Small metal shops that weld brackets and frames in batches cannot find enough welders. They need a six-axis welding robot arm on its own table, which carries a torch along seams on fixtures in front of it and to both sides.

It works two shifts a day in dust and spatter, but not in the wet. The shop moves it with a forklift truck when the work changes, and bolts it to a concrete floor. The shop's own fitter looks after it, so he must be able to renew the grease of the first three joints without taking them apart.

The control cabinet is supplied separately. It holds six servo drives for 3 × 220 V, and its cables end in one industrial hood of size 16B. The arm comes with a straight machine torch, 56 mm across at its grip.

| Target | Value |
|---|---|
| Payload, torch included | 6 kg, centred up to 100 mm ahead of the tool face and 50 mm off its axis |
| Reach, first axis to wrist centre | 1,490 mm |
| Reach at any height from 700 to 1,300 mm above the floor | at least 1,300 mm |
| Swing of the first axis | at least ±145° |
| Speed, axes 1 to 3 / 4 to 6 | at least 130 / 220 °/s |
| Repeatability | ±0.1 mm |
| Runaway at full speed, axes 1 to 3 | stopped mechanically |
| Joint positions kept without power | 12 months |
| Tool face | ISO 9409-1-50-4-M6 |
| Floor space over the feet | at most 850 × 850 mm |
| Mass with table | at most 280 kg |
| Protection | IP50 |
| Volume | 200 a year |
| Works cost, without cabinet | at most €8,000 |

**Design reasoning**

## What the outstretched arm asks of the shoulder

The reach is made of a 230 mm shoulder offset, a 480 mm lower arm, and a forearm whose wrist centre lies 765 mm ahead of the elbow axis and 165 mm above it, or 783 mm away. Together they give 1,493 mm. The elbow's upper limit costs less than 1 mm of that.

The worst static case is the level, stretched arm. I estimate 16 kg for the lower arm, 23 kg for the elbow, 11 kg for the forearm and 3 kg for the tilt body. With the payload, the shoulder carries (16 × 0.24 + 23 × 0.50 + 11 × 1.0 + 3 × 1.30 + 6 × 1.48) × 9.81 = 384 N m. A cycloidal reducer rated at 412 N m covers this estimate without a balancer, but with only 7% to spare.

The table is 600 mm high, which puts the shoulder 965 mm above the floor, near the middle of the working heights.

## Where the elbow's motor goes

A parallel link would let the elbow's servo and reducer stand on the turret. That takes about 14 kg off the arm's end and saves 14 × 9.81 × 0.48 = 66 N m. It also adds a rod, a crank and their pivots, whose play reaches the torch. Since the rating covers 384 N m, the drive sits at the elbow.

The lower arm is one-sided. A fork round the 115 mm wide drums would need a second cheek and two more bearings. One closed box, 108 × 60 mm with 7 mm walls, has a section modulus of about 57,700 mm³. At the shoulder's peak of 1,029 N m it sees about 18 MPa. The forearm returns to the middle plane of the drums, so the arm's overhang loads the reducers' own bearings only lightly.

## Iron below the shoulder, aluminium beyond it

The base and turret are cast iron. Beyond the shoulder, weight costs torque. The elbow casting weighs about 8.5 kg in aluminium A356. In iron it would weigh 23 kg and add 14.5 × 9.81 × 0.50 = 71 N m. That makes 455 N m at the shoulder, past the reducer's rating. Lower arm, elbow, forearm tube, wrist housing and tilt body are therefore A356. The lower arm and the forearm tube are heat treated to T6. The wrist covers are A356 too.

The cost aim settles the process. Permanent dies for these six castings, at a rough €25,000 each over two years' 400 arms, would take €375 of the €8,000. Sand patterns cost a fraction of that. Milling the lower arm from solid would start from more than 20 kg of block. Sand casting asks for 1.2° of draft, 3 mm or so of stock on machined faces, and cores with wide mouths.

## Six drives

All six are bought AC servos with brakes and absolute encoders. The joint ratings are the lower of what the reducer allows and what the servo gives.

- **Waist:** 1 kW through 25 and 85 teeth and a 32.54 to 1 reducer, 110.6 to 1 in all. It gives 280 N m rated, 840 N m peak and 163°/s. The stretched arm has about 60 kg m², so the peak brings it to full speed in 0.2 s.
- **Shoulder:** 1.5 kW at 121 to 1, 412 N m and 148°/s, against 384 N m.
- **Elbow:** the same servo and reducer size at 81 to 1, 310 N m and 222°/s. It needs (23 × 0.02 + 11 × 0.52 + 3 × 0.82 + 6 × 1.0) × 9.81 = 144 N m.
- **Roll and tilt:** 200 W servos, belts and 50 to 1 strain wave units, 31 and 21 N m at 250 and 270°/s. Each needs about 15 N m, nearly all of it from 6 kg at 225 mm.
- **Flange:** 200 W, 20 N m and 337°/s. It needs 6 × 9.81 × 0.05 = 3 N m.

Using one reducer size and one servo for shoulder and elbow lets both drums share their machining and spares.

## A forearm that stays hollow

Wrist motors at the elbow would need nested shafts through the forearm, just where the leads must pass. Two servos in the wrist housing cost only 2 × 1.15 × 9.81 × 0.62 = 14 N m at the elbow, so they go there. Each has a belt under a side cover. One belt turns the tilt reducer. The other turns a cross shaft on the tilt axis, and a mitre pair takes the motion on to the flange reducer. The flange motor must therefore also turn when the tilt axis moves.

The forearm tube is 75 mm across with a 63 mm bore. Even the elbow's full 930 N m gives only 930,000 / 20,800 = 45 MPa. At the elbow's stop, a bent pin that has hardened to 24 kN gives at most 24,000 × 116 / 20,800 = 134 MPa, and the casting yields at 165 MPa. A second bearing in the elbow's collar, 43 mm ahead of the roll reducer's own, helps to carry the forearm's bending.

## Thirteen leads through the waist

The leads make a 32 mm bundle. A hollow reducer lets them rise on the waist axis through a pipe of 34 mm bore, so the servo stands beside the axis and drives a centre gear. About a metre of slack in the base shares the twist. The leads of axes 1 and 2 branch off on the turret, and a conduit carries those of axes 3 to 6 through the lower arm to the elbow's junction box. Across the roll axis, 510 mm of free lead between two clips takes the twist.

A C-size lithium cell keeps the encoders counting: 8.5 Ah / 0.6 mA = 14,000 h. It sits in the connector plate and is changed from outside with the cabinet on.

## Stopping a runaway

At full speed the waist holds 60 × 2.845² / 2, or about 245 J. An 8 mm polyurethane cushion squeezed by half would have to take this over 4 mm, at a mean of about 60 kN. So the steel behind the cushion bends instead. The shoulder and elbow have 22 mm pins of S355, which yield fully at 22³ / 6 × 355 / 34 = 18.5 kN. The waist has a tapered tongue that yields at about the same load. All three come out from outside after an overrun and are renewed if they are bent. The cast lugs that the pins meet run out into a long heel, so that the pins give way first.

## Joints that can be taken apart

Each hub of the lower arm is held by twelve M8 screws. Three dowels in radial slots centre and clock it, so a reducer can be changed without reaming. The screws' friction carries 12 × 29 kN × 0.15 × 0.0495 m = 2,580 N m against the 1,029 N m peak. A steel disc under the heads protects the aluminium.

The table is welded from square and rectangular tube, with a 12 mm top and laser-cut anchor plates. The torch sits in a slit clamp of 56 mm bore, on an adapter that is screwed to the tool flange. The 6 mm locating pin is pressed into the adapter. In the flange it would keep out every tool that has a pin of its own.

Assembly runs upwards: table, base with waist reducer, centre gear, turret, shoulder drive, lower arm, then the elbow with its drives built on the bench, the tube and the wrist. Then come the leads, and last the covers and the torch. The leads from the base are fed in from their far ends, bare contacts first, so one can be changed without cutting it.

Waist grease goes in at a nipple on the turret and leaves by a plug in the base. Shoulder and elbow are filled through the hub and vented beside the servo.

## Check against the brief

- **Payload:** held statically by the other drives, on estimated masses. The shoulder is the tightest, at 93% of its rating, so it isn't shown yet. Its links must be weighed, and above 412 N m it needs a larger reducer. The duty cycle is to be tested, and the reducers' life on two shifts worked out.
- **Reach:** met, 1,492 mm.
- **Reach at working heights:** met, at least 1,445 mm; the worst place is 1,300 mm up.
- **Swing:** met, ±165°.
- **Speed:** met by gearing, at least 148 and 250°/s.
- **Repeatability:** to be tested.
- **Runaway:** stops fitted on axes 1 to 3; to be tested. The rotors' energy and the drives' push come on top of the arm's energy and are still to be worked out.
- **Positions without power:** met, 14,000 h against 8,760 h.
- **Tool face:** met in its screws, recess, outside and open 6 H7 hole.
- **Cabinet hood:** met, the socket is size 16B.
- **Grease:** met for the first three joints. The roll and tilt reducers must come out.
- **Floor space:** met, 750 × 750 mm over the anchor plates.
- **Forklift and floor:** forks pass under the rails, through 490 × 498 mm, and twelve 14 mm holes take anchors. Tipping with the arm folded and the anchors' pull must be worked out.
- **Mass:** 245 kg estimated, to be weighed.
- **IP50:** gaskets and seals fitted, to be tested. There is no protection against water. Whether the bare plastic conduit needs a sleeve against spatter is to be tested.
- **Cost at 200 a year:** not costed; castings, machining and bought parts must be priced before release. Sand casting, laser-cut plate, shared drives and one cover for both sides of the wrist serve it.

Two weak spots remain. Axes 4 to 6 have software limits only. With the elbow far down the torch can strike the table, so the controller must bar torch and wrist from a box round the table, 850 × 850 mm and up to 650 mm above the floor. That is 50 mm clear of its feet and top, but it too is held by software only. Both stay open until the buyer confirms safety-rated limits in his cabinet; without them, axes 4 to 6 need hard stops and the table a guard.

design.py (build123d, millimetres) builds the pieces and their assembly, and ends with product, the parts list, where each made piece names the folder of its shop programs. Its other words: bodies: what moves as one, the first standing still; joins: how the copies of a body hold; joints: a tree, each at 0 in the pose drawn; flexible: thin and springy; couples: gears, screws, belts and cables; cables: drawn only; order: each copy with the way it comes from, and how far; show: about six seconds of the product at work; stands: false if it is held, hung or bolted down; mounted: what a wall, door or bench holds; yearly: how many are made in a year; spec: the ratings, loads, sizes and flows of such a product; drives: what moves each axis; tools: tool points with their payload; unit: two parts of one bought reducer or screw; tolerances: datums, sizes and fits that matter, by piece. Part 1 of 5:

FILE: design.py
"""Six-axis welding arm, 6 kg payload and 1490 mm reach, on its welded table."""

import math
from functools import cache
from typing import NamedTuple

from build123d import *


# ---------------------------------------------------------------- axes and pose
TABLE_H = 600
SHOULDER_X, SHOULDER_Z = 230, 365  # axis 2, from the waist axis and the table
ARM_L = 480  # axis 2 to axis 3
ELBOW_RISE = 165  # axis 3 to axis 4
FORE_L = 765  # axis 3 to the wrist centre, along the forearm
WAIST_POSE, ARM_LEAN, FORE_RISE, ROLL_POSE, TILT_POSE = 17, 7, 4.3, -10, 50
WAIST_RANGE, SHOULDER_RANGE, ELBOW_RANGE = (-165, 165), (-70, 95), (-75, 85)  # from an upright arm with a level forearm; forward and down count up

# ---------------------------------------------------------------- shop standards
DRAFT = 1.2  # of sand patterns
STOCK = 3  # left on cast faces that are machined
PLAY, WIDE_PLAY = 0.04, 0.1  # come off spigots; the second off those in milled bores
PRESS = 0.04  # goes on every pressed tube
GRIP = 0.02  # interference of dowels, and of bearings from 50 mm on
SLOT_SPARE = 1  # a dowel's slot is as wide as the dowel and so much longer
LEAD = 0.5  # lead-in chamfers, and those on cut edges that a hand meets
POINT = 140  # drills
PITCH = {3: 0.5, 4: 0.7, 5: 0.8, 6: 1, 8: 1.25, 10: 1.5, 12: 1.75, 16: 2}
GLAND_PITCH, PORT_PITCH = 1.5, 1  # fine threads of cable glands, and of grease plugs and nipples
SQUEEZE = 0.8  # the share of its thickness that an O-ring or a gasket keeps
GASKET_T = 2
GASKET_GAP = SQUEEZE * GASKET_T
MARK_W = 4  # each joint has a pair of notches that take one key of this width when it stands at zero
LINK_DOWEL = (4, 10)  # clocks the joints from axis 4 on, half its length in each side
CLEAR = {3: 3.4, 4: 4.5, 5: 5.5, 6: 6.6, 8: 9, 10: 11, 12: 13.5}
HEAD = {3: (5.5, 2.5), 4: (7, 3), 5: (8.5, 4), 6: (10, 5), 8: (13, 6), 10: (16, 8), 12: (18, 10), 16: (24, 14)}  # ISO 4762: across, key

UP, DOWN = Plane.XY, Plane((0, 0, 0), (1, 0, 0), (0, 0, -1))
NEAR, FAR = Plane.XZ, Plane((0, 0, 0), (1, 0, 0), (0, 1, 0))
AHEAD, BEHIND = Plane.YZ, Plane((0, 0, 0), (0, 1, 0), (-1, 0, 0))
CUT = Mode.SUBTRACT


class Holes(NamedTuple):
    """Like holes in one face, whose normal points out of the metal."""

    face: Plane
    spots: list
    d: float
    depth: float
    kind: str = "through"  # or "blind", "tap", "tap through", "ream", "ream through"
    sink: tuple = (0, 0)  # counterbore or spot face: across, deep
    fine: float = 0  # the pitch of a fine thread

    @property
    def pitch(self):
        return self.fine or PITCH.get(self.d, 0)

    def seats(self, lift=0):
        return [self.face.location * Pos(x, y, lift - self.sink[1]) for x, y in self.spots]


class Seat(NamedTuple):
    """A round machined recess in a face."""

    face: Plane
    d: float
    depth: float
    lead: float = LEAD


class Mark(NamedTuple):
    """A zero mark: a notch that runs in from the rim of a face."""

    face: Plane
    angle: float
    inner: float
    outer: float
    depth: float


class Turned(NamedTuple):
    """A turned piece: its outside and its bore as (diameter, z), z rising."""

    outside: list
    bore: list = []


class Leg(NamedTuple):
    """A leg of a bracket, folded up square from its web at a radius of one thickness."""

    x: float  # where the bend leaves the web
    side: int  # the way along x that it leaves
    shape: list  # (y, height over the web's underside); its first and last corner stand on the bend


class Clip(NamedTuple):
    """A rubber-lined P-clip to DIN 3016."""

    d: float
    width: float
    band: float
    lining: float
    screw: int
    reach: float  # from the leads' middle to the screw

    @property
    def height(self):
        return self.d / 2 + self.lining + self.band


class Coupler(NamedTuple):
    """A round screened connector: a receptacle in a panel, and its plug."""

    thread: float  # of the plug's ring
    mount: float  # its thread in the panel
    across: float
    front: float  # from the panel to where the plug's lead leaves
    back: float  # and to where the receptacle's does
    coding: float  # the angle from its first key to its second


def polar(r, angle):
    return r * math.cos(math.radians(angle)), r * math.sin(math.radians(angle))


def ring(circle, count, start=0):
    return [polar(circle / 2, start + 360 * k / count) for k in range(count)]


def corners(a, b, x=0, y=0):
    return [(x + i * a, y + j * b) for i, j in ((1, 1), (-1, 1), (-1, -1), (1, -1))]


def flipped(spots):
    return [(x, -y) for x, y in spots]


def face_at(plane, height, x=0, y=0):
    return Plane(plane.location * Pos(x, y, height))


def steps(z, *lengths):
    """A stepped profile from z on: (diameter, z where it ends) for each step."""
    out = []
    for d, end in lengths:
        out += [(d, z), (d, end)]
        z = end
    return out


def face_groove(use, start):
    """For a small O-ring, in a face that looks down."""
    inside, cord = O_RINGS[use]
    return inside + cord - FACE_GROOVE_W, inside + cord + FACE_GROOVE_W, start, start + SQUEEZE * cord


def belt_centres(teeth, n1, n2):
    r1, r2, c = n1 * BELT_PITCH / math.tau, n2 * BELT_PITCH / math.tau, teeth * BELT_PITCH / 3
    for _ in range(20):
        a = math.asin((r1 - r2) / c)
        c = (teeth * BELT_PITCH - r1 * (math.pi + 2 * a) - r2 * (math.pi - 2 * a)) / (2 * math.cos(a))
    return c


# ---------------------------------------------------------------- bought drives
class Servo(NamedTuple):
    frame: float
    body: float
    cap_d: float
    cap: float
    pilot: float
    circle: float
    screw: int
    shaft: float
    shaft_l: float
    key: float
    flange: float


WAIST_SERVO = Servo(100, 96, 60, 40, 95, 115, 8, 19, 55, 6, 12)
ARM_SERVO = Servo(130, 170, 90, 48, 110, 145, 8, 22, 55, 6, 12)  # axes 2 and 3
WRIST_SERVO = Servo(60, 70, 44, 21, 50, 70, 4, 11, 25, 4, 6)  # axes 4 to 6, flat type
PILOT_H, SHAFT_SHOULDER, SMALL_PLUGS = 3, 4, (16, 22, 7)

# Hollow cycloidal reducer of axis 1, z from its output face
HUB_D, HUB_L, HUB_CASE_D, HUB_FLANGE_D, HUB_FLANGE = 150, 68, 182, 222, (27, 51)
HUB_INPUT_D, HUB_INPUT_TOP, HUB_BORE = 84, 92, 44
HUB_OUTPUT_THREADS = Holes(DOWN, ring(118, 9, 10), 10, 22, "tap")
HUB_DOWEL_SPOT, HUB_PORT_R = polar(59, -70), 40  # its dowel and its grease port
DECK_DOWEL = (8, 16)
HUB_CASE_HOLES = Holes(DOWN.offset(-HUB_FLANGE[0]), ring(204, 8, 22.5), CLEAR[8], HUB_FLANGE[1] - HUB_FLANGE[0])
HUB_INPUT_THREADS = Holes(UP.offset(HUB_INPUT_TOP), ring(70, 6), 5, 11, "tap")
HUB_RATIO = 32.54

# Cycloidal reducer of axes 2 and 3, z from the seat of its flange toward the output
RV_FLANGE_D, RV_FLANGE, RV_SPIGOT_D, RV_SPIGOT, RV_OUTPUT_D, RV_OUTPUT, RV_BACK = 164, 18, 134, 12, 122, 28, 38
RV_CASE_HOLES = Holes(UP.offset(RV_FLANGE), ring(149, 12), CLEAR[6], RV_FLANGE, sink=(11, 6.5))
CLUSTERS = (30, 150, 270)
RV_SCREWS = [polar(r, c + a) for c in CLUSTERS for r, a in ((53, -18), (53, 0), (53, 18), (39, -11))]
RV_DOWELS = [polar(39, c + 11) for c in CLUSTERS]
RV_OUTPUT_THREADS = Holes(UP.offset(RV_OUTPUT), RV_SCREWS, 8, 16, "tap")
HUB_DOWEL = (6, 30)  # pressed into the output on the bench
RV_DOWEL_HOLES = Holes(RV_OUTPUT_THREADS.face, RV_DOWELS, HUB_DOWEL[0] - GRIP, 10, "ream")
RV_INPUT_D = 35
SHOULDER_RATIO, ELBOW_RATIO = 121, 81

# Hollow strain wave unit 25 of axis 4, z from the seat of its flange
ROLL_FLANGE_D, ROLL_FLANGE, ROLL_BODY_D, ROLL_BACK, ROLL_OUTPUT_D, ROLL_OUTPUT = 115, 9, 90, 27.5, 76, 21
ROLL_SHAFT_D, ROLL_BORE, ROLL_INPUT_D, ROLL_INPUT = 35, 29, 42, 33.5
ROLL_CASE_HOLES = Holes(UP.offset(ROLL_FLANGE), ring(102, 12), CLEAR[4], ROLL_FLANGE)
ROLL_OUTPUT_THREADS = Holes(UP.offset(ROLL_OUTPUT), ring(57, 12), 4, 7, "tap")
ROLL_DOWEL = Holes(ROLL_OUTPUT_THREADS.face, [polar(28.5, 45)], LINK_DOWEL[0], 6)
ROLL_INPUT_THREADS = Holes(DOWN.offset(ROLL_INPUT), ring(35.5, 6), 3, 4.5, "tap")

# Strain wave unit 17 of axes 5 and 6, z from the output side of its flange
WAVE_FLANGE_D, WAVE_FLANGE, WAVE_BODY_D, WAVE_BODY, WAVE_OUTPUT_D, WAVE_OUTPUT, WAVE_INPUT = 79, 7, 63, 14, 40, 17, 12
WAVE_BACK, WAVE_PILOT_D = 10, 36  # the face and the pilot of its input side
WAVE_CASE_SPOTS = ring(71, 6, 30)
WAVE_OUTPUT_THREADS = Holes(UP.offset(WAVE_OUTPUT), ring(23, 8)[1:], 4, 7.5, "tap")
WAVE_DOWEL = Holes(WAVE_OUTPUT_THREADS.face, ring(23, 1), LINK_DOWEL[0], 6)
WAVE_BACK_THREADS = Holes(DOWN.offset(WAVE_BACK), ring(54, 4, 45), 4, 8, "tap")
WAVE_CAM = 1  # where the generator ends; a screw through the hollow output draws it onto its shaft
WAVE_RATIO = 50

# HTD 3M belts: teeth of the belt, of the motor's pulley and of the driven one, and the width
# At the joints' peak torques they pull 93, 55 and 66 N; a belt 15 wide may pull 135 N, and one 9 wide 81 N
# Only the servos' pulleys have flanges: each belt comes in with its servo, slides onto the driven pulley and is tensioned by the plate's slots
BELT_PITCH = 3
ROLL_BELT, TILT_BELT, FLANGE_BELT = (88, 42, 60, 15), (118, 36, 48, 9), (161, 40, 40, 9)
ROLL_CENTRES, TILT_CENTRES, FLANGE_CENTRES = (belt_centres(*b[:3]) for b in (ROLL_BELT, TILT_BELT, FLANGE_BELT))
PULLEY_HUB_D, PULLEY_HUB, PULLEY_GAP, PULLEY_SIDE = 23, 5, 5, 2  # the gap is from the servo's flange to the hub; a rim is wider than its belt on each side
MITRE_MODULE, MITRE_TEETH, MITRE_FACE, MITRE_FRONT, MITRE_BACK, MITRE_SET = 1.25, 20, 5, 10, 24, 19  # axial sizes from the apex
BEARINGS = {"gear": (50, 65, 7), "collar": (80, 100, 10), "tilt": (60, 78, 10), "mitre": (8, 22, 7)}
SEALS = {"input": (RV_INPUT_D, 52, 7), "pipe": (38, 52, 7), "collar": (85, 100, 9), "mitre": (12, 22, 7), "stub": (12, 19, 3)}
O_RINGS = {"Waist": (HUB_CASE_D - 4, 2.5), "Drum": (RV_SPIGOT_D - 4, 2.5), "Turret": (266, 2.5), "Pipe": (HUB_BORE - 4, 2), "Servo": (WAIST_SERVO.pilot - 4, 2), "Port": (9, 1.5),
           "Stub": (42, 1.5), "Flange": (12, 1.5)}  # bore and cord
FACE_GROOVE_W = 2.1  # for the 1.5 mm O-rings
WASHERS = {"Earth": (5.1, 8.8, 1.6), "Input": (6.7, 11, 1), "Mitre": (4.3, 12, 1.6), "Pinion": (6.6, 28, 4)}  # bore, across and thickness

# End stops of axes 1 to 3, a few degrees past the range. The buffer takes a slow touch. At full speed the mild steel behind it bends, at about 18 kN:
# 14 mm of its travel take the waist's 245 J, and 9 mm the shoulder's 155 J. After an overrun the stop is unscrewed from outside, and renewed if it is bent
STOP_SHANK_D, STOP_SHANK, STOP_STEM_D, STOP_STEM, STOP_TIP_D, BUFFER_D, BUFFER_L = 32, 45, 22, 45, 20, 32, 14  # the pins of axes 2 and 3
STOP_PIN = Turned(steps(-STOP_SHANK, (STOP_SHANK_D - PLAY, 0)) + [(STOP_STEM_D + 4, 0)] + steps(4, (STOP_STEM_D, STOP_STEM - BUFFER_L), (STOP_TIP_D, STOP_STEM)))
STOP_GROOVE_D, STOP_GROOVE_W, STOP_SET = 29, 7, (6, 12)  # each slides into its seat, where a set screw bears in its groove
# A pin that has hardened to 24 kN presses on the mouth of its seat with 150 MPa; the arm's T6 casting yields at 165
STOP_BOSS_D, STOP_BOSS_TAPER, ARM_STOP_R, STOP_LEAD, OVERRUN = 62, 11, 116, 21, 2.2  # the arm's pins stand this many degrees ahead of its middle line
STOP_GAP = OVERRUN + math.degrees(math.asin(BUFFER_D / 2 / ARM_STOP_R))
SHOULDER_LUGS = [(90 - STOP_LEAD - limit + side * STOP_GAP, side) for limit, side in zip(SHOULDER_RANGE, (1, -1))]  # the angle of a lug's face, and the side of its body
ELBOW_LUGS = [(STOP_LEAD - 90 + limit + side * STOP_GAP, side) for limit, side in zip(ELBOW_RANGE, (-1, 1))]
LUG_TIP_R, LUG_TIP_W, LUG_FILLET, LUG_FOOT = 122, 22, 16, (-30, 40)  # a lug outlasts the pin; its foot spreads between these degrees of the drum

# ---------------------------------------------------------------- harness
# Screened leads for torsion: each axis has a power lead with a brake pair (4 x 1, 4 x 1.5 or 4 x 0.5 mm2) and an encoder lead; the last is the earth lead
EARTH_D = 3.4
LEADS = [9, 6, 10, 6, 10, 6, 7, 6, 7, 6, 7, 6, EARTH_D]
BUNDLE_D, BRANCH_D, CONDUIT_D, CONDUIT_BORE = 32, 26, 34.5, 29  # all leads, and those for the conduit, which is of size NW 29 and half full
# Where they lie in the bundle, and where those of axes 3 to 6 and two earth leads lie in the conduit
LAYS = [(-6.1, 9.8), (-12.5, 1), (4.5, 10), (12.1, 4.2), (-7.3, -5.8), (-2.6, -12.7), (-3.1, 2), (1.4, -5.1), (4.2, 1.2), (10.3, -1.9), (4.2, -11.8), (10, -8.3), (-1.2, 14.2)]
CONDUIT_LAYS = [(-7.5, -1), (-3, -9.4), (-3.5, 8.4), (1, 0), (4, 8), (9, 3.2), (4, -8.5), (9, -3.2), (-7.8, -8), (-8.8, 6.9)]
BOX_LAYS = [CONDUIT_LAYS[k] for k in (0, 7, 6, 1, 2, 3, 4, 5, 9)]  # where they come out in the elbow, those for the lead bracket next to the lid
WRIST_LAYS = [(2.5, 3.7), (-3.9, 3), (2.5, -3.7), (-3.9, -3), (6.3, 0)]  # those of axes 5 and 6 and the wrist's earth lead, through axis 4
FOAM_W, FOAM_T = 15, 3  # tape that is wound round the laid leads, where they leave the pipe and the conduit
CLIPS = {"Harness": Clip(31, 15, 1, 1.8, 6, 24.5), "Lead": Clip(16, 12, 0.8, 1.5, 5, 15.5)}  # behind the base's connector, and on each side of axis 4
# The harness parts in the elbow. No plug fits another receptacle that it can reach, and the metal shells carry the screens on
COUPLERS = {"Elbow power": Coupler(23, 25, 28, 84, 22, 80), "Elbow encoder": Coupler(12, 16, 15, 46, 15, 180),
            "Tilt power": Coupler(15, 16, 19, 46, 28, 80), "Tilt encoder": Coupler(12, 16, 15, 46, 28, 180),
            "Flange power": Coupler(15, 16, 19, 46, 28, 120), "Flange encoder": Coupler(12, 16, 15, 46, 28, 135)}
COUPLER_PITCH, COUPLER_NOSE, COUPLER_RIM = 1, 16, 5  # the rings' thread, the end of a receptacle, and how much wider than its thread its flange is

# ---------------------------------------------------------------- table
TABLE_W, TABLE_X, TOP_T = 650, 22, 12
LEG_W, RAIL_H, BOX_WALL, BOX_R = 80, 90, 4, 6
SHOE_W, SHOE_T, SHOE_OUT = 140, 10, 20  # anchor plates
SHOE_HOLES = Holes(UP.offset(SHOE_T), [(52, 52), (52, -40), (-40, 52)], 14, SHOE_T)
LEG_AT = (TABLE_W - LEG_W) / 2
LEG_L, RAIL_L = TABLE_H - TOP_T - SHOE_T, TABLE_W - 2 * LEG_W
CROSS_RAIL_Y = 80  # two more rails under the base

# ---------------------------------------------------------------- base, z from the table
BARREL_D, BARREL_WALL, BAND_D, BAND_Z, RIM_D, RIM_Z, BASE_H = 324, 9, 360, 178, 372, 204, 216
FOOT_W, FOOT_T, FOOT_R, FOOT_BOLT = 332, 33, 20, 141
DECK_Z, DECK_T, DECK_BOSS_D, DECK_FACE_D, DECK_UNDER, HUB_Z = 141, 11, 168, 138, 124, 146  # the deck that carries the reducer
RECESS_D, RECESS_Z = 330, 182  # room for the turntable ring and its stop dog
RECESS_SEAT = Seat(UP.offset(BASE_H), RECESS_D, 22)
BOX_X, BOX_W = -286, 170
SLOPE = Plane((-231, 0, 117), (1, 0, 1), (-1, 0, 1))  # the connector's face
SLOPE_END, SLOPE_WINDOW = 70, (116, 130)  # window under the plate
# The waist's stop is screwed to a pad on the far side. Its tongue reaches in under the ring, where the head of a screw meets it 4 degrees past the range
STOP_R, STOP_Z, STOP_DOG, DOG_SINK = 146, 189, 16, 3
STOP_PAD, STOP_SLOT, STOP_SLOT_DEPTH = (120, 40, 8), (56, 20, 4), 38  # length, height and corner; a bent tongue still passes the slot
STOP_FLANGE, STOP_NECK = (110, 25, 16), 8
TONGUE_T, TONGUE_ROOT, TONGUE_TIP, TONGUE_L, TONGUE_R, STOP_CUSHION = 12, 24, 16, 52, 6.5, (16, 8)  # a cushion on each side of the tip: long, thick
PIPE_D, PIPE_BORE, PIPE_TOP = SEALS["pipe"][0], 34, 329
PIPE_FLANGE_D, PIPE_FLANGE, PIPE_COLLAR, PIPE_GROOVE_W = 48, 5, 12, 2.65  # the reducer shuts the flange in
GLAND_D, GLAND_L, GLAND_THREAD, GLAND_STUD = 42, 32, 36, 9
EARTH_X, LUG_T, LUG_L, LUG_AXIS = -40, 0.8, 17.8, 2.1  # earth terminal under the deck, and its lug
FOOT_HOLES = Holes(UP.offset(FOOT_T - 1), corners(FOOT_BOLT, FOOT_BOLT), CLEAR[12], FOOT_T - 1, sink=(22, 4))
TOP_THREADS = Holes(UP.offset(TOP_T), corners(FOOT_BOLT, FOOT_BOLT, -TABLE_X), 12, TOP_T, "tap through")
FOOT_DOWELS = Holes(DOWN, [(100, 135), (-100, -135)], 10, 14, "ream")
TOP_DOWELS = Holes(UP.offset(TOP_T), [(x - TABLE_X, y) for x, y in flipped(FOOT_DOWELS.spots)], FOOT_DOWELS.d - GRIP, TOP_T, "ream through")
HUB_SEAT = Seat(UP.offset(HUB_Z + 3), HUB_D, 3)  # reducer's pilot
DECK_HOLES = Holes(DOWN.offset(-DECK_UNDER), HUB_OUTPUT_THREADS.spots, CLEAR[10], HUB_Z - DECK_UNDER)
PIPE_SEAT = Seat(UP.offset(HUB_Z), PIPE_FLANGE_D, PIPE_FLANGE)
DECK_PASSAGE = Seat(DECK_HOLES.face, PIPE_D, DECK_HOLES.depth - PIPE_FLANGE)  # takes a grommet
DECK_SLOT = Holes(UP.offset(HUB_Z), [HUB_DOWEL_SPOT], DECK_DOWEL[0], DECK_DOWEL[1] / 2 + 1, "blind")  # the pilot centres the reducer; its dowel only clocks it
# Old grease leaves the bottom of the reducer by a gallery in the deck, which a plug on the far side shuts
DRAIN_Z, DRAIN_BEAD_D = 135, 24
DRAIN_PORT = Holes(UP.offset(HUB_Z), [(0, HUB_PORT_R)], 6, HUB_Z - DRAIN_Z, "blind", (12, SQUEEZE * O_RINGS["Port"][1]))
DRAIN_THREAD = Holes(FAR.offset(BARREL_D / 2), [(0, -DRAIN_Z)], 12, 12, "tap", fine=GLAND_PITCH)
DRAIN_GALLERY = Holes(DRAIN_THREAD.face, DRAIN_THREAD.spots, DRAIN_THREAD.d - DRAIN_THREAD.pitch, BARREL_D / 2 - HUB_PORT_R + 1, "blind")
EARTH_THREAD = Holes(DECK_HOLES.face, [(EARTH_X, 0)], 5, 10, "tap")
STOP_THREADS = Holes(face_at(FAR, RIM_D / 2 + 2, 0, -STOP_Z), [(42, 0), (-42, 0)], 10, 22, "tap")
STOP_HOLES = Holes(UP.offset(STOP_FLANGE[2]), STOP_THREADS.spots, CLEAR[10], STOP_FLANGE[2])
BASE_MARK = Mark(UP.offset(BASE_H), 90, RECESS_D / 2 - MARK_W, RIM_D / 2, 2)
SLOPE_THREADS = Holes(SLOPE, corners(58, 69), 5, 11, "tap through")
PIPE = Turned(steps(HUB_Z - PIPE_FLANGE, (PIPE_FLANGE_D + PRESS, HUB_Z), (HUB_BORE - PLAY, HUB_Z + PIPE_COLLAR), (PIPE_D - PLAY, PIPE_TOP)), steps(HUB_Z - PIPE_FLANGE, (PIPE_BORE, PIPE_TOP)))
PIPE_CORD_Z, PIPE_GROOVE_D = HUB_Z + PIPE_COLLAR / 2, HUB_BORE - 2 * SQUEEZE * O_RINGS["Pipe"][1]

# Connector, size 16B; its plate also carries the clip of the harness, the back-up board and the cell
PLATE_L, PLATE_W, PLATE_T = 136, 156, 4
SOCKET_L, SOCKET_W, SOCKET_H, SOCKET_FOOT, SOCKET_CUT, HOOD_H, HOOD_ENTRY = 93, 43, 28, 4, (82, 35), 42, 51
BOARD_L, BOARD_W, BOARD_T, BOARD_Y, BOARD_LIFT = 56, 24, 1.6, -48, 8
BOARD_SPOTS, BOARD_HEADER_X = corners(BOARD_L / 2 - 4, BOARD_W / 2 - 4), 14
HOLDER_AT, HOLDER_THREAD, HOLDER_L, CELL_D, CELL_L = (-38, 45), 30, 44, 26.2, 50  # the cell is changed from outside, with the cabinet on
NUT_T = 5
HARNESS_CLIP_Z, HARNESS_FOOT = 52, CLIPS["Harness"].height + 2 * PLATE_T  # the clip's bracket; its x is the plate's y, and its z points into the base
HARNESS_WEB = [(HARNESS_FOOT, -12), (52, -12, 5), (52, 34, 5), (HARNESS_FOOT, 34)]
HARNESS_LEG = Leg(HARNESS_FOOT, -1, [(-12, 2 * PLATE_T), (-12, HARNESS_CLIP_Z + 10, 5), (34, HARNESS_CLIP_Z + 10, 5), (34, 2 * PLATE_T)])
PLATE_HOLES = Holes(UP.offset(PLATE_T), SLOPE_THREADS.spots, CLEAR[5], PLATE_T)
SOCKET_THREADS = Holes(UP.offset(PLATE_T), corners(51.5, 16), 4, PLATE_T, "tap through")
BOARD_THREADS = Holes(DOWN, flipped([(x, y + BOARD_Y) for x, y in BOARD_SPOTS]), 3, PLATE_T, "tap through")
HARNESS_BRACKET_HOLES = Holes(UP.offset(PLATE_T), [(43, -3), (43, 25)], CLEAR[5], PLATE_T)
HARNESS_BRACKET_THREADS = Holes(Plane((0, 0, 0), (0, 1, 0), (0, 0, -1)), HARNESS_BRACKET_HOLES.spots, 5, PLATE_T, "tap through")
HARNESS_CLIP_THREAD = Holes(BEHIND.offset(-CLIPS["Harness"].height), [(CLIPS["Harness"].reach, -HARNESS_CLIP_Z)], 6, PLATE_T, "tap through")

# ---------------------------------------------------------------- turret, z from the table
TURRET_Z, TURRET_FLANGE_D, TURRET_FLANGE_Z, TURRET_D, TURRET_WALL = 217, 326, 229, 286, 10
TURRET_TOP, TURRET_STEP_X, TURRET_STEP_Z, PAD_Z, PAD_X, PAD_W = 298, -28, 279, 295, (-136, 46), 108
CHAMBER_X, CHAMBER_Z = 95, 265  # gear chamber
WEDGE_X, WEDGE_W, WEDGE_WALL, WEDGE_SLOPE, ROOF_X = 128, 160, 13, 40, 92
RING_Z = HUB_Z + HUB_FLANGE[1]
GEAR_MODULE, PINION_TEETH, GEAR_TEETH, BACKLASH = 1.5, 25, 85, 0.08
WAIST_SERVO_X = -GEAR_MODULE * (PINION_TEETH + GEAR_TEETH) / 2
GEAR_Z, GEAR_TOP = HUB_Z + HUB_INPUT_TOP - 2, 253  # centre gear
POST_TIES, ARCH = (345, 381), [(28, 420, 0), (52, 398, -80)]  # heights of the ties that hold the harness to the post; the ties on its arch: x, z, heading
POST_AT, POST_D, POST_H, BAR_L, BAR_W, BAR_T, BAR_Z = (28, -41), 28, 98, 74, 28, 5, 68
CLIP_X, CLIP_H, CLIP_FOOT, CLIP_HEADING = 38, 25, 2.5, -59  # the clip behind the bar that holds the conduit's end
CORD_GROOVE_W = 3.4  # for the 2.5 mm O-rings
TURRET_SPOTS = [polar(154, side * a) for side in (1, -1) for a in (45, 63, 99, 117, 135)]
TURRET_HOLES = Holes(UP.offset(TURRET_FLANGE_Z + 3), TURRET_SPOTS, CLEAR[8], TURRET_FLANGE_Z + 3 - TURRET_Z, sink=(14, 3))
TURRET_DOWELS = Holes(DOWN.offset(-TURRET_Z), [polar(142, side * 81) for side in (1, -1)], 8, 9, "ream")
TURRET_PIN_HOLE, TURRET_SLOT = (TURRET_DOWELS._replace(spots=[spot]) for spot in TURRET_DOWELS.spots)  # the first dowel locates; the second only clocks
WAIST_SERVO_FACE = face_at(UP, PAD_Z, WAIST_SERVO_X)
WAIST_SERVO_SEATS = [Seat(WAIST_SERVO_FACE, WAIST_SERVO.pilot, PILOT_H + SQUEEZE * O_RINGS["Servo"][1]), Seat(WAIST_SERVO_FACE, 46, PAD_Z - CHAMBER_Z + 4, 0)]  # pilot with its O-ring, and passage of the pinion
WAIST_SERVO_THREADS = Holes(WAIST_SERVO_FACE, ring(WAIST_SERVO.circle, 4, 45), 8, 16, "tap")
PIPE_SEAL_SEATS = [Seat(UP.offset(PAD_Z), *SEALS["pipe"][1:]), Seat(UP.offset(PAD_Z), 44, PAD_Z - CHAMBER_Z + 4, 0)]  # seal on the cable pipe
GEAR_BEARING_SEATS = [Seat(DOWN.offset(-CHAMBER_Z), BEARINGS["gear"][1], BEARINGS["gear"][2] + 0.5), Seat(DOWN.offset(-CHAMBER_Z), 60, 9, 0)]  # the centre gear's bearing floats in its seat
POST_THREAD = Holes(UP.offset(PAD_Z), [POST_AT], 8, 14, "tap")
TURRET_EARTH = Holes(POST_THREAD.face, [(36, y) for y in (47, 35, 23)], 5, 10, "tap")
NIPPLE_THREAD = Holes(UP.offset(TURRET_TOP), [(20, -105)], 10, 15, "tap through", (18, 4), PORT_PITCH)
VENT_THREAD = NIPPLE_THREAD._replace(spots=flipped(NIPPLE_THREAD.spots), d=8)  # lets the air out at the first filling
EYE_THREADS = [Holes(UP.offset(z), [(x, y), (x, -y)], 12, 25, "tap", (31, 4)) for x, y, z in ((58, 108, TURRET_TOP), (-70, 100, TURRET_STEP_Z))]  # for four eye bolts to DIN 580, to lift the folded arm
TURRET_MARK = Mark(TURRET_DOWELS.face, -90, TURRET_FLANGE_D / 2 - 4, TURRET_FLANGE_D / 2, 8)
RING = Turned(steps(RING_Z, (TURRET_FLANGE_D, TURRET_Z)), steps(RING_Z, (HUB_CASE_D + PLAY / 2, TURRET_Z)))  # bored to the middle of H7 for the bought spigot
RING_HOLES = [
    Holes(UP.offset(TURRET_Z), TURRET_SPOTS, 8, TURRET_Z - RING_Z, "tap through"),
    Holes(DOWN.offset(-RING_Z), HUB_CASE_HOLES.spots, 8, 13, "tap"),  # blind, as they lie inside the O-ring
    Holes(DOWN.offset(-RING_Z), [(0, STOP_R)], STOP_DOG, TURRET_Z - RING_Z, "tap through", (HEAD[STOP_DOG][0] + 1, DOG_SINK)),
    Holes(UP.offset(TURRET_Z), flipped(TURRET_DOWELS.spots), 8 - GRIP, TURRET_Z - RING_Z, "ream through"),
]
RING_GROOVE = (O_RINGS["Turret"][0], O_RINGS["Turret"][0] + 2 * CORD_GROOVE_W, TURRET_Z - SQUEEZE * O_RINGS["Turret"][1], TURRET_Z)
FELT_GROOVE = (TURRET_FLANGE_D - 6, TURRET_FLANGE_D + 1, TURRET_Z - 9, TURRET_Z - 4)  # a felt strip in it wipes the base's recess
GEAR = Turned(steps(GEAR_Z, (GEAR_MODULE * (GEAR_TEETH + 2), GEAR_TOP)) + [(56, GEAR_TOP)] + steps(GEAR_TOP + 1, (54, CHAMBER_Z), (BEARINGS["gear"][0] + GRIP, CHAMBER_Z + BEARINGS["gear"][2])),
              steps(GEAR_Z, (HUB_INPUT_D, GEAR_Z + 2), (PIPE_D + 3, CHAMBER_Z + BEARINGS["gear"][2])))
GEAR_HOLES = Holes(UP.offset(GEAR_TOP), HUB_INPUT_THREADS.spots, CLEAR[5], GEAR_TOP - GEAR_Z)
PINION_FACE, PINION_L, PINION_HUB_D, KEYWAY_TO = 19, WAIST_SERVO.shaft_l, 32, 12.3  # an end screw draws the pinion against the shaft's shoulder
PINION = Turned(steps(0, (GEAR_MODULE * (PINION_TEETH + 2), PINION_FACE)) + [(PINION_HUB_D + 1.2, PINION_FACE)] + steps(PINION_FACE + 0.6, (PINION_HUB_D, PINION_L)),
                steps(0, (WAIST_SERVO.shaft, PINION_L)))
POST_HEAD_Z = POST_H - 9  # one screw down its middle holds the post
POST = Turned(steps(0, (POST_D, POST_H)), steps(0, (CLEAR[8], POST_HEAD_Z), (14, POST_H)))
POST_FLAT, POST_SEAT = POST_D / 2 - 2, (BAR_Z - BAR_W / 2 - 1, BAR_Z + BAR_W / 2 + 1)
POST_THREADS = Holes(FAR.offset(POST_FLAT), [(0, -BAR_Z - 7), (0, -BAR_Z + 7)], 4, 8, "tap through")
BAR_HOLES = Holes(UP.offset(BAR_T), [(0, -7), (0, 7)], CLEAR[4], BAR_T)
CLIP_THREAD = Holes(UP.offset(BAR_T), [(CLIP_X, 0)], 5, BAR_T, "tap through")

# The drums of shoulder and elbow are alike; sizes across are from the arm's middle plane
DRUM_D, DRUM_NEAR, DRUM_FAR, DRUM_ROOM_D = 194, 50, 65, 152  # far face and grease room
SERVO_TURN, DRUM_VENT_R = WEDGE_SLOPE, 71  # the servos lie square to the bracket's back


def drum_features(x, z):
    near, far = face_at(NEAR, DRUM_NEAR, x, z), face_at(FAR, DRUM_FAR, x, -z)
    seats = [Seat(near, RV_SPIGOT_D, 26), Seat(far, ARM_SERVO.pilot, PILOT_H + 1), Seat(far, SEALS["input"][1], PILOT_H + 1 + SEALS["input"][2], 0), Seat(far, 44, 24, 0)]
    vent = Holes(far, [polar(DRUM_VENT_R, -90 - SERVO_TURN)], 8, 29, "tap through", fine=PORT_PITCH)
    return seats, [Holes(near, RV_CASE_HOLES.spots, 6, 16, "tap"), Holes(far, ring(ARM_SERVO.circle, 4, 45 - SERVO_TURN), 8, 15, "tap"), vent]


SHOULDER_SEATS, SHOULDER_THREADS = drum_features(SHOULDER_X, SHOULDER_Z)
ELBOW_SEATS, ELBOW_THREADS = drum_features(0, -ELBOW_RISE)
SHOULDER_MARK, ELBOW_MARK = (Mark(seats[0].face, 0, RV_FLANGE_D / 2 + 1, DRUM_D / 2 - 6, 2.5) for seats in (SHOULDER_SEATS, ELBOW_SEATS))

# ---------------------------------------------------------------- lower arm, z from axis 2, sizes across toward the near side
ARM_HUB_D, ARM_W, ARM_WALL, POCKET_D = 163, 108, 7, 126
ARM_SEAT = DRUM_NEAR + RV_OUTPUT
ARM_BACK, BEAM_BACK, POCKET_FLOOR, ARM_TIP, ARM_FRONT = ARM_SEAT - 2, 96, 96, 108, 156
ELBOW_RIM, RIM_RAMP = 106, (20, 66)  # the elbow hub's rim stays this low wherever the conduit sweeps over it, and then rises to the beam
DISC_T = 4  # a steel disc in each pocket spreads the screws' preload on the aluminium
PANEL = (58, 170, 1.5)  # sunk name panel
ARM_HUBS = [NEAR.location, NEAR.location * Pos(0, ARM_L) * Rot(0, 0, 180)]
HUB_FLOORS = [Plane(hub * Pos(0, 0, POCKET_FLOOR)) for hub in ARM_HUBS]
HUB_BACKS = [Plane(hub * Pos(0, 0, ARM_BACK) * Rot(180, 0, 0)) for hub in ARM_HUBS]
ARM_SEATS = [Seat(back, RV_OUTPUT_D + 2 * WIDE_PLAY, ARM_SEAT - ARM_BACK) for back in HUB_BACKS]  # recesses for the reducers' outputs
ARM_HOLES = [Holes(floor, RV_SCREWS, CLEAR[8], POCKET_FLOOR - ARM_SEAT) for floor in HUB_FLOORS]
ARM_SLOTS = [Holes(floor, RV_DOWELS, HUB_DOWEL[0], POCKET_FLOOR - ARM_SEAT) for floor in HUB_FLOORS]  # three dowels in radial slots centre and clock each hub
ARM_GREASE = [Holes(floor, [polar(32, -30)], 8, POCKET_FLOOR - ARM_SEAT, "tap through", fine=PORT_PITCH) for floor in HUB_FLOORS]  # grease inlets
PORT_SEATS = [Holes(seat.face.offset(-seat.depth), flipped(ARM_GREASE[0].spots), 0, 0, sink=(12, SQUEEZE * O_RINGS["Port"][1])) for seat in ARM_SEATS]  # their O-rings
ARM_EARTH = Holes(HUB_FLOORS[0], [polar(45, 80)], 5, POCKET_FLOOR - ARM_SEAT, "tap through")  # under the conduit
ARM_STOP_X, ARM_STOP_Z = polar(ARM_STOP_R, 90 - STOP_LEAD)
ARM_STOPS = [Seat(face_at(FAR, -ARM_BACK, ARM_STOP_X, -z), STOP_SHANK_D, STOP_SHANK) for z in (ARM_STOP_Z, ARM_L - ARM_STOP_Z)]
ARM_STOP_THREADS = Holes(AHEAD.offset(ARM_STOP_X + STOP_BOSS_D / 2), [(-BEAM_BACK, z) for z in (ARM_STOP_Z, ARM_L - ARM_STOP_Z)], STOP_SET[0], (STOP_BOSS_D - STOP_SHANK_D) / 2 + 1, "tap through")
STOP_GROOVE = (STOP_GROOVE_D, STOP_SHANK_D + 1, ARM_BACK - BEAM_BACK - STOP_GROOVE_W / 2, ARM_BACK - BEAM_BACK + STOP_GROOVE_W / 2)
# A tee in the channel holds both lengths of the conduit, so that each flexes over one joint only, and lets the arm's earth lead out
TEE_X, TEE_Z, TEE_H, TEE_D, TEE_L, TEE_SOCKET, TEE_BRANCH, TEE_FOOT = -4, 200, 24, 41, 50, 20, 26, (12, 80, 6)
TEE_THREADS = Holes(DOWN, [(0, 33), (0, -33)], 5, TEE_FOOT[2], "tap through")
TEE_HOLES = Holes(face_at(FAR, -BEAM_BACK, TEE_X, -TEE_Z), TEE_THREADS.spots, CLEAR[5], ARM_WALL)
ARM_MARKS = [Mark(back, angle, ARM_HUB_D / 2 - 6, ARM_HUB_D / 2, 12) for back, angle in zip(HUB_BACKS, (0, 180))]

# ---------------------------------------------------------------- elbow, about axis 4, x from axis 3
ELBOW_D, ELBOW_WALL, ELBOW_REAR, ELBOW_FRONT, REAR_BORE, FRONT_BORE = 154, 7, -140, 100, 136, 120
HUMP_W, HUMP_Z, HUMP_X = 90, 97, 32  # room for the servo of axis 4
BULKHEAD_X, ROLL_X = 54, 68
JBOX_X, JBOX_Z, JBOX_L, JBOX_H, JBOX_Y, LID_T = -13, 3, 146, 98, 149, 2
GLAND_Y, BOX_TIE_Z, BUNDLE_HEADING = 127, -34, 220  # a tie round the foam rests on the gland and takes the leads' pull
GLAND_HOLE = Holes(DOWN.offset(JBOX_H / 2 - JBOX_Z + 2), [(JBOX_X, GLAND_Y)], GLAND_THREAD, 12, "tap through", (GLAND_D + 2, 3), GLAND_PITCH)
LID_THREADS = Holes(NEAR.offset(JBOX_Y), corners(JBOX_L / 2 - 7, JBOX_H / 2 - 8, JBOX_X, JBOX_Z), 5, 11, "tap")
LID_HOLES = Holes(UP.offset(LID_T), corners(JBOX_L / 2 - 7, JBOX_H / 2 - 8), CLEAR[5], LID_T)
ROLL_SEATS = [Seat(AHEAD.offset(ELBOW_FRONT), FRONT_BORE, ELBOW_FRONT - ROLL_X), Seat(AHEAD.offset(ROLL_X), ROLL_BODY_D, 18)]  # seats of the reducer
ROLL_THREADS = Holes(AHEAD.offset(ROLL_X), ROLL_CASE_HOLES.spots, 4, 16, "tap through")
COLLAR_THREADS = Holes(AHEAD.offset(ELBOW_FRONT), ring(137, 6), 5, 12, "tap")
REAR_SEAT = Seat(BEHIND.offset(-ELBOW_REAR), REAR_BORE, 18)
PILLAR_SPOTS, PILLAR_L = [polar(54, a) for a in (15, 45, 135, 165)], 40  # stand-offs of the servo plate
BRACKET_SPOTS = [polar(54, a) for a in (225, 255)]  # those of the lead bracket
PILLAR_THREADS = Holes(AHEAD.offset(ROLL_X), PILLAR_SPOTS + BRACKET_SPOTS + [polar(54, a) for a in (315, 345)], 5, ROLL_X - BULKHEAD_X, "tap through")  # the last two stand-offs are earth studs
PILLAR_FACES = Holes(BEHIND.offset(2 - BULKHEAD_X), flipped(PILLAR_THREADS.spots), 0, 0, sink=(15, 2))
REAR_SCREW_X = ELBOW_REAR + 7
REAR_HOLES = [Holes(plane.offset(ELBOW_D / 2), [(REAR_SCREW_X, 0)], CLEAR[4], 11, sink=(8, 3)) for plane in (NEAR, FAR)]
SERVO_LEAD_HOLES = [Holes(FAR.offset(ELBOW_D / 2), [(x, 0)], c.mount, 12, "tap through", (c.mount + COUPLER_RIM + 2, sink), GLAND_PITCH)
                    for c, x, sink in zip(COUPLERS.values(), (-72, -102), (2.5, 1.5))]  # receptacles for the leads of servo 3
# The lead bracket lies on its stand-offs with z to the rear. Its long leg holds the receptacles of axes 5 and 6 behind the junction box, its short one the clip before the hollow shaft
BRACKET_T, BRACKET_SIDE, BRACKET_CLIP_Z = 3, 61, 15
BRACKET_LEGS = [Leg(2 * BRACKET_T - BRACKET_SIDE, -1, [(20, 2 * BRACKET_T), (20, 83, 5), (-30, 83, 5), (-30, 33, 5), (-2, 22, 5), (-2, 2 * BRACKET_T)]),
                Leg(-CLIPS["Lead"].height - 2 * BRACKET_T, 1, [(28, 2 * BRACKET_T), (28, BRACKET_CLIP_Z + 8, 3), (8, BRACKET_CLIP_Z + 8, 3), (8, 10, 2), (16, 8, 1), (16, 2 * BRACKET_T)])]
BRACKET_WEB = [(BRACKET_LEGS[0].x, -2), (-44, -2, 5), (-24, 16, 5), (BRACKET_LEGS[1].x, 16), (BRACKET_LEGS[1].x, 28), (BRACKET_LEGS[1].x - 2, 28), (BRACKET_LEGS[1].x - 2, 33, 1), (-6, 42, 6),
               (-6, 61, 6), (-22, 61, 6), (-46, 45, 6), (-50, 20, 3), (BRACKET_LEGS[0].x, 20)]
BRACKET_HOLES = Holes(UP.offset(BRACKET_T), flipped(BRACKET_SPOTS), CLEAR[5], BRACKET_T)
COUPLER_HOLES = Holes(BEHIND.offset(BRACKET_SIDE), [(y, -z) for y in (-18, 7) for z in (71, 46)], COUPLERS["Tilt power"].mount + 0.3, BRACKET_T)
BRACKET_CLIP_THREAD = Holes(AHEAD.offset(-CLIPS["Lead"].height), [(CLIPS["Lead"].reach, BRACKET_CLIP_Z)], 5, BRACKET_T, "tap through")
REAR_COVER = Turned([(ELBOW_D - 10, ELBOW_REAR - 6)] + steps(ELBOW_REAR - 3, (ELBOW_D, ELBOW_REAR), (REAR_BORE - WIDE_PLAY, ELBOW_REAR + 14)), steps(ELBOW_REAR - 2, (REAR_BORE - 18, ELBOW_REAR + 14)))
REAR_THREADS = [Holes(plane.offset(REAR_BORE / 2), [(0, side * REAR_SCREW_X)], 4, 10, "tap through") for plane, side in ((AHEAD, 1), (BEHIND, -1))]
MOTOR_PLATE_T, SLOT_L = 4, 3  # servo plates; the slots tension the belts
MOTOR_PLATE_THREADS = Holes(UP.offset(MOTOR_PLATE_T), ring(WRIST_SERVO.circle, 4, 45), 4, MOTOR_PLATE_T, "tap through")
ROLL_SERVO_X = BULKHEAD_X - PILLAR_L - MOTOR_PLATE_T
ROLL_PLATE_SLOTS = [(y, z - ROLL_CENTRES) for y, z in PILLAR_SPOTS]

# ---------------------------------------------------------------- forearm, x from axis 3
COLLAR_D, COLLAR_FLANGE_X, COLLAR_LIP, COLLAR_END = 106, 112, 140, 142
COLLAR_PLAY = 0.3  # the collar centres itself on its bearing before its screws are tightened
HUB_X, JOINT_X, SLEEVE_X, TUBE_PILOT = ROLL_X + ROLL_OUTPUT, 151, 382, 66
TUBE_SPOTS, HUB_FLOOR = ring(92, 8), HUB_X + 10
LINER_D = ROLL_BORE - 2  # keeps the leads off the spinning bore
# The second bearing of axis 4 stands 43 mm from the reducer's own. Its inner ring is held between a shoulder and a circlip, and its outer ring floats
JOURNAL_D, JOURNAL_X, JOURNAL_END = BEARINGS["collar"][0], 120, 120 + BEARINGS["collar"][2]
CIRCLIP_T, CIRCLIP_GROOVE = 2.5, (76.5, JOURNAL_D + 1, JOURNAL_X - 2.65, JOURNAL_X)  # to DIN 471
COLLAR = Turned(steps(ELBOW_FRONT - 6, (FRONT_BORE - COLLAR_PLAY, ELBOW_FRONT), (ELBOW_D - 2, COLLAR_FLANGE_X - 3)) + [(ELBOW_D - 6, COLLAR_FLANGE_X)] + steps(COLLAR_FLANGE_X, (COLLAR_D + 4, COLLAR_END)),
                steps(ELBOW_FRONT - 6, (SEALS["collar"][1] + 2, JOURNAL_X - 4), (BEARINGS["collar"][1] + GRIP / 2, COLLAR_LIP), (SEALS["collar"][0] + 5, COLLAR_END)))
COLLAR_HOLES = Holes(UP.offset(COLLAR_FLANGE_X), COLLAR_THREADS.spots, CLEAR[5], COLLAR_FLANGE_X - ELBOW_FRONT, sink=(9.5, 5.5))
FORE_HUB = Turned(steps(HUB_X - 2, (JOURNAL_D - 0.4, JOURNAL_X - 9), (JOURNAL_D + GRIP, JOURNAL_END), (SEALS["collar"][0], COLLAR_END + 1), (COLLAR_D, JOINT_X)),
                  steps(HUB_X - 2, (ROLL_OUTPUT_D, HUB_X), (36.5, HUB_X + 2), (LINER_D, HUB_FLOOR), (TUBE_PILOT, JOINT_X)))
LINER = Turned(steps(ROLL_SERVO_X + 4, (LINER_D - 0.2, HUB_FLOOR), (49, HUB_FLOOR + 3)), steps(ROLL_SERVO_X + 4, (22, HUB_FLOOR + 3)))
LINER_HOLES = Holes(UP.offset(HUB_FLOOR + 3), ring(41, 3, 15), CLEAR[3], 3)
TUBE_DOWEL_SPOTS = [polar(46, 22.5)]
FORE_HUB_HOLES = [Holes(UP.offset(HUB_FLOOR), ROLL_OUTPUT_THREADS.spots, CLEAR[4], HUB_FLOOR - HUB_X), Holes(UP.offset(HUB_FLOOR), LINER_HOLES.spots, 3, HUB_FLOOR - HUB_X, "tap through"),
                  Holes(UP.offset(JOINT_X), TUBE_SPOTS, 5, JOINT_X - COLLAR_END - 1, "tap through"),
                  Holes(UP.offset(HUB_FLOOR), ROLL_DOWEL.spots, LINK_DOWEL[0] - GRIP, HUB_FLOOR - HUB_X, "ream through"),
                  Holes(UP.offset(JOINT_X), TUBE_DOWEL_SPOTS, LINK_DOWEL[0] - GRIP, JOINT_X - COLLAR_END - 1, "ream through")]
ROLL_MARKS = [Mark(UP.offset(COLLAR_END), -22.5, COLLAR_D / 2 - 3, COLLAR_D / 2 + 2, 2), Mark(UP.offset(JOINT_X), -22.5, COLLAR_D / 2 - 3, COLLAR_D / 2, JOINT_X - COLLAR_END - 1)]
# The tube is one casting with its flanges, whose faces and pilots are turned; their screws are tightened to 6 N m
TUBE_D, TUBE_BORE, TUBE_MOUTH, TUBE_LAND, TUBE_STOCK = 75, 63, 56, 82, 2
REAR_FLANGE_X, FRONT_FLANGE_X = JOINT_X + 10, SLEEVE_X - 14
TUBE = Turned(steps(JOINT_X - 4, (TUBE_PILOT - PLAY, JOINT_X), (COLLAR_D, SLEEVE_X), (TUBE_PILOT - PLAY, SLEEVE_X + 4)))

TUBE_HOLES = [Holes(UP.offset(REAR_FLANGE_X), TUBE_SPOTS, CLEAR[5], REAR_FLANGE_X - JOINT_X), Holes(DOWN.offset(-FRONT_FLANGE_X), TUBE_SPOTS, CLEAR[5], SLEEVE_X - FRONT_FLANGE_X)]
TUBE_DOWELS = [holes._replace(spots=spots, d=LINK_DOWEL[0], kind="ream through") for holes, spots in zip(TUBE_HOLES, (TUBE_DOWEL_SPOTS, flipped(TUBE_DOWEL_SPOTS)))]

# ---------------------------------------------------------------- wrist, from the wrist centre
SLEEVE_END, SLEEVE_FLANGE, SLEEVE_D, SLEEVE_WAIST, SLEEVE_BLEND, RIB_W = SLEEVE_X - FORE_L, 28, 100, 82, 6, 10
WRIST_REAR, WRIST_H, WRIST_SIDE, WRIST_WALL, THROAT_X, FORK_GAP, WAVE_SEAT = -275, 96, 60, 8, -71, 83, 49
COVER_FLANGE, COVER_H, COVER_RIM, COVER_WALL, COVER_STOCK = 5, 33, 8.5, 4, 3.5
GASKET_W, COVER_LAND, REBATE_R = 7, 4, 7  # the cover's land bears on the housing, and the gasket lies in a rebate inside it
COVER_SPOTS = [(WRIST_REAR + 4.5, 0), (WRIST_H / 2 - 4, 0)] + [(x, side * (WRIST_H / 2 - 4)) for x in (-177, -58) for side in (1, -1)]
COVER_THREADS = [Holes(plane.offset(WRIST_SIDE), COVER_SPOTS, 4, 9, "tap") for plane in (NEAR, FAR)]
COVER_HOLES = Holes(UP.offset(COVER_FLANGE + 1), COVER_SPOTS, CLEAR[4], COVER_FLANGE + 1, sink=(7.5, 1.5))
WRIST_PLATE, WRIST_PLATE_SLOTS = (92, 64), corners(39, 26)
WRIST_WINDOWS = [(NEAR, -TILT_CENTRES, 67, 64), (FAR, -FLANGE_CENTRES, 67, 64), (NEAR, -208, 64, 56), (FAR, -248, 28, 56), (FAR, -110, 44, 52)]  # for the two servos, and for a hand at their plugs
WRIST_PLATE_THREADS = [Holes(face_at(plane, WRIST_SIDE, x), WRIST_PLATE_SLOTS, 4, WRIST_WALL + 3, "tap") for plane, x, _, _ in WRIST_WINDOWS[:2]]
WRIST_EARTH = Holes(NEAR.offset(WRIST_SIDE), [(-167.5, -16)], 5, WRIST_WALL, "tap through")  # under the cover
WRIST_CLIP_THREAD = Holes(FAR.offset(WRIST_WALL - WRIST_SIDE), [(-255, 6)], 5, WRIST_WALL, "tap through", (12, 1))  # for the stand-off of the clip, 510 mm on from the elbow's
WAVE_SEATS = [Seat(NEAR.offset(WRIST_SIDE), WAVE_FLANGE_D + 1, WRIST_SIDE - WAVE_SEAT, 0), Seat(NEAR.offset(WAVE_SEAT), WAVE_BODY_D, 9)]  # eye for the reducer
WAVE_THREADS = Holes(NEAR.offset(WAVE_SEAT), WAVE_CASE_SPOTS, 4, 8, "tap through")
SUPPORT_SEATS = [Seat(FAR.offset(WRIST_SIDE), BEARINGS["tilt"][1] + GRIP / 2, 13), Seat(FAR.offset(WRIST_SIDE), 71, 20, 0)]  # eye in which the bearing's outer ring floats
SLEEVE_SEAT = Seat(BEHIND.offset(-SLEEVE_END), TUBE_PILOT, 6)
SLEEVE_THREADS = Holes(SLEEVE_SEAT.face, TUBE_SPOTS, 5, 12, "tap")
SLEEVE_DOWEL = Holes(SLEEVE_SEAT.face, flipped(TUBE_DOWEL_SPOTS), LINK_DOWEL[0] - GRIP, LINK_DOWEL[1] / 2, "ream")
FORK_MARK = Mark(face_at(UP, WRIST_H / 2, 0, WRIST_SIDE), -90, 10, WRIST_SIDE - FORK_GAP / 2, 2)

# Tilt body, and the two like cartridges that carry the mitre gears
TILT_D, TILT_SIDE, NOSE_L, TILT_BORE, TILT_WEB = 82, 40, 80, 38, 24
TILT_FACE = WAVE_SEAT - WAVE_OUTPUT
CARTRIDGE_END, CARTRIDGE_LIP, CARTRIDGE_SPOTS, SPINDLE_D, SPINDLE_FLAT = 60, 50, ring(49, 4, 45), 8, 3.5
MITRE_SEAL_AT = CARTRIDGE_END - SEALS["mitre"][2] - 0.5
TILT_SEATS = [Seat(NEAR.offset(TILT_SIDE), WAVE_BODY_D + 3, TILT_SIDE - TILT_FACE - 2, 0), Seat(NEAR.offset(TILT_FACE + 2), WAVE_OUTPUT_D, 2),
              Seat(FAR.offset(TILT_SIDE), TILT_BORE, TILT_SIDE + TILT_WEB - 1), Seat(AHEAD.offset(NOSE_L), WAVE_BODY_D, NOSE_L - TILT_SIDE), Seat(AHEAD.offset(TILT_SIDE), TILT_BORE, TILT_SIDE - 8)]
TILT_HOLES = [Holes(NEAR.offset(TILT_FACE), WAVE_OUTPUT_THREADS.spots, CLEAR[4], TILT_FACE - TILT_WEB + 1), Holes(FAR.offset(TILT_SIDE), CARTRIDGE_SPOTS, 4, 9, "tap"),
              Holes(AHEAD.offset(TILT_SIDE), CARTRIDGE_SPOTS, 4, 9, "tap"), Holes(AHEAD.offset(NOSE_L), WAVE_CASE_SPOTS, 4, 10, "tap")]
TILT_DOWEL = TILT_HOLES[0]._replace(spots=WAVE_DOWEL.spots, d=LINK_DOWEL[0] - GRIP, kind="ream through")
TILT_PORTS = [Holes(Plane(Rot(0, 45 * side, 0) * BEHIND.offset(TILT_D / 2).location), [(10 * side, 0)], 8, 24, "tap through", fine=PORT_PITCH) for side in (1, -1)]  # grease in and out
TILT_MARKS = [Mark(FAR.offset(TILT_SIDE), -90, TILT_D / 2 - 4, TILT_D / 2, 6), Mark(AHEAD.offset(NOSE_L), 0, WAVE_FLANGE_D / 2 - 3, WAVE_FLANGE_D / 2, 6)]
SUPPORT_END, SUPPORT_SHOULDER_D = CARTRIDGE_END - 2, 62.5  # on the bench, the support bearing of axis 5 is pressed onto its cartridge up to this shoulder
SUPPORT_AT = SUPPORT_END - BEARINGS["tilt"][2]
CARTRIDGE = Turned(steps(MITRE_BACK, (TILT_BORE - PLAY, TILT_SIDE), (BEARINGS["tilt"][0] - 0.4, SUPPORT_AT - 1), (BEARINGS["tilt"][0] + GRIP, SUPPORT_END), (SUPPORT_SHOULDER_D, CARTRIDGE_END)),
                   steps(MITRE_BACK, (BEARINGS["mitre"][1] - GRIP / 2, CARTRIDGE_LIP), (18, MITRE_SEAL_AT), (SEALS["mitre"][1], CARTRIDGE_END)))
CARTRIDGE_HOLES = Holes(UP.offset(CARTRIDGE_END), CARTRIDGE_SPOTS, CLEAR[4], CARTRIDGE_END - TILT_SIDE, sink=(8, 7))
MITRE_CLIP_T, MITRE_CLIP_Z = 1, CARTRIDGE_LIP - BEARINGS["mitre"][2] - 1  # a circlip and the lip hold the outer bearing, and with it the spindle, both ways
MITRE_GROOVE = (BEARINGS["mitre"][1] - 1, 23, MITRE_CLIP_Z, MITRE_CLIP_Z + 1.1)  # to DIN 472
SPACER = Turned(steps(MITRE_BACK + 7, (12, CARTRIDGE_LIP - 7)), steps(MITRE_BACK + 7, (SPINDLE_D + 0.2, CARTRIDGE_LIP - 7)))  # between the inner rings
# End screws clamp each generator and each driven pulley against a shoulder of its shaft, so that nothing rocks on the flats
RIM_AT, PULLEY_END, SHOULDER_D = WRIST_SIDE + PULLEY_GAP + PULLEY_HUB, 81, SEALS["mitre"][0]
SPINDLE_SHOULDER, SHAFT_END, END_PLAY = NOSE_L + WAVE_FLANGE - WAVE_INPUT, PULLEY_END - 0.5, 0.01
END_L = SHAFT_END - SPINDLE_SHOULDER
SPINDLE = Turned(steps(MITRE_FRONT + 1, (SPINDLE_D, CARTRIDGE_LIP), (SHOULDER_D, SPINDLE_SHOULDER), (SPINDLE_D - END_PLAY, SHAFT_END)))  # carries a mitre gear
SPINDLE_THREADS = [Holes(DOWN.offset(-MITRE_FRONT - 1), [(0, 0)], 4, 8, "tap"), Holes(UP.offset(SHAFT_END), [(0, 0)], 4, 9, "tap")]  # the first screw draws gear, inner rings and spacer against the collar
SPINDLE_FLATS = [(MITRE_FRONT + 1, MITRE_BACK - 1), (SPINDLE_SHOULDER, SHAFT_END)]

# The input of axis 5 runs in two bearings of its own, in a flange on the reducer's back; the pulley is cupped over them.
# A lip seal outside the bearings and an O-ring under the flange keep the reducer's grease off the belt
STUB_SEAT = WAVE_SEAT + WAVE_INPUT
STUB_LIP = STUB_SEAT + 2 * BEARINGS["mitre"][2]
STUB_SEAL_AT, INPUT_FACE, INPUT_T, INPUT_NOSE_D = STUB_LIP + 1, WAVE_SEAT + WAVE_BACK, 5, 28
INPUT_END, TILT_PULLEY_END = STUB_SEAL_AT + SEALS["stub"][2], RIM_AT + TILT_BELT[3] + 2 * PULLEY_SIDE
STUB_SHOULDER, STUB_END = INPUT_END + 0.5, TILT_PULLEY_END - 0.5
INPUT_FLANGE = Turned(steps(INPUT_FACE, (WAVE_BODY_D - 1, INPUT_FACE + INPUT_T), (INPUT_NOSE_D, INPUT_END)),
                      steps(INPUT_FACE, (WAVE_PILOT_D, STUB_SEAT), (BEARINGS["mitre"][1] - GRIP / 2, STUB_LIP), (17, STUB_SEAL_AT), (SEALS["stub"][1], INPUT_END)))
INPUT_GROOVE = face_groove("Stub", INPUT_FACE)
INPUT_FLANGE_HOLES = Holes(UP.offset(INPUT_FACE + INPUT_T), WAVE_BACK_THREADS.spots, CLEAR[4], INPUT_T)
STUB = Turned(steps(STUB_SEAT - END_L, (SPINDLE_D - END_PLAY, STUB_LIP), (SHOULDER_D, STUB_SHOULDER), (SPINDLE_D - END_PLAY, STUB_END)))
STUB_THREADS = [Holes(DOWN.offset(END_L - STUB_SEAT), [(0, 0)], 4, 8, "tap"), SPINDLE_THREADS[1]._replace(face=UP.offset(STUB_END))]
STUB_FLATS = [(STUB_SEAT - END_L, STUB_SEAT), (STUB_SHOULDER, STUB_END)]

# Tool flange to ISO 9409-1-50-4-M6, and the torch on its holder
OUTPUT_X = NOSE_L + WAVE_FLANGE + WAVE_OUTPUT
FLANGE_X, FLANGE_D, FLANGE_RECESS, FLANGE_CIRCLE, ADAPTER_T = OUTPUT_X + 15, 63, 31.5, 50, 12
FLANGE_PORT = Holes(UP.offset(OUTPUT_X + 5), [(0, 0)], 8, 5, "tap through", fine=PORT_PITCH)  # a plug in it and an O-ring round it shut the reducer's hollow output, which is greased here
FLANGE_GROOVE = face_groove("Flange", OUTPUT_X)
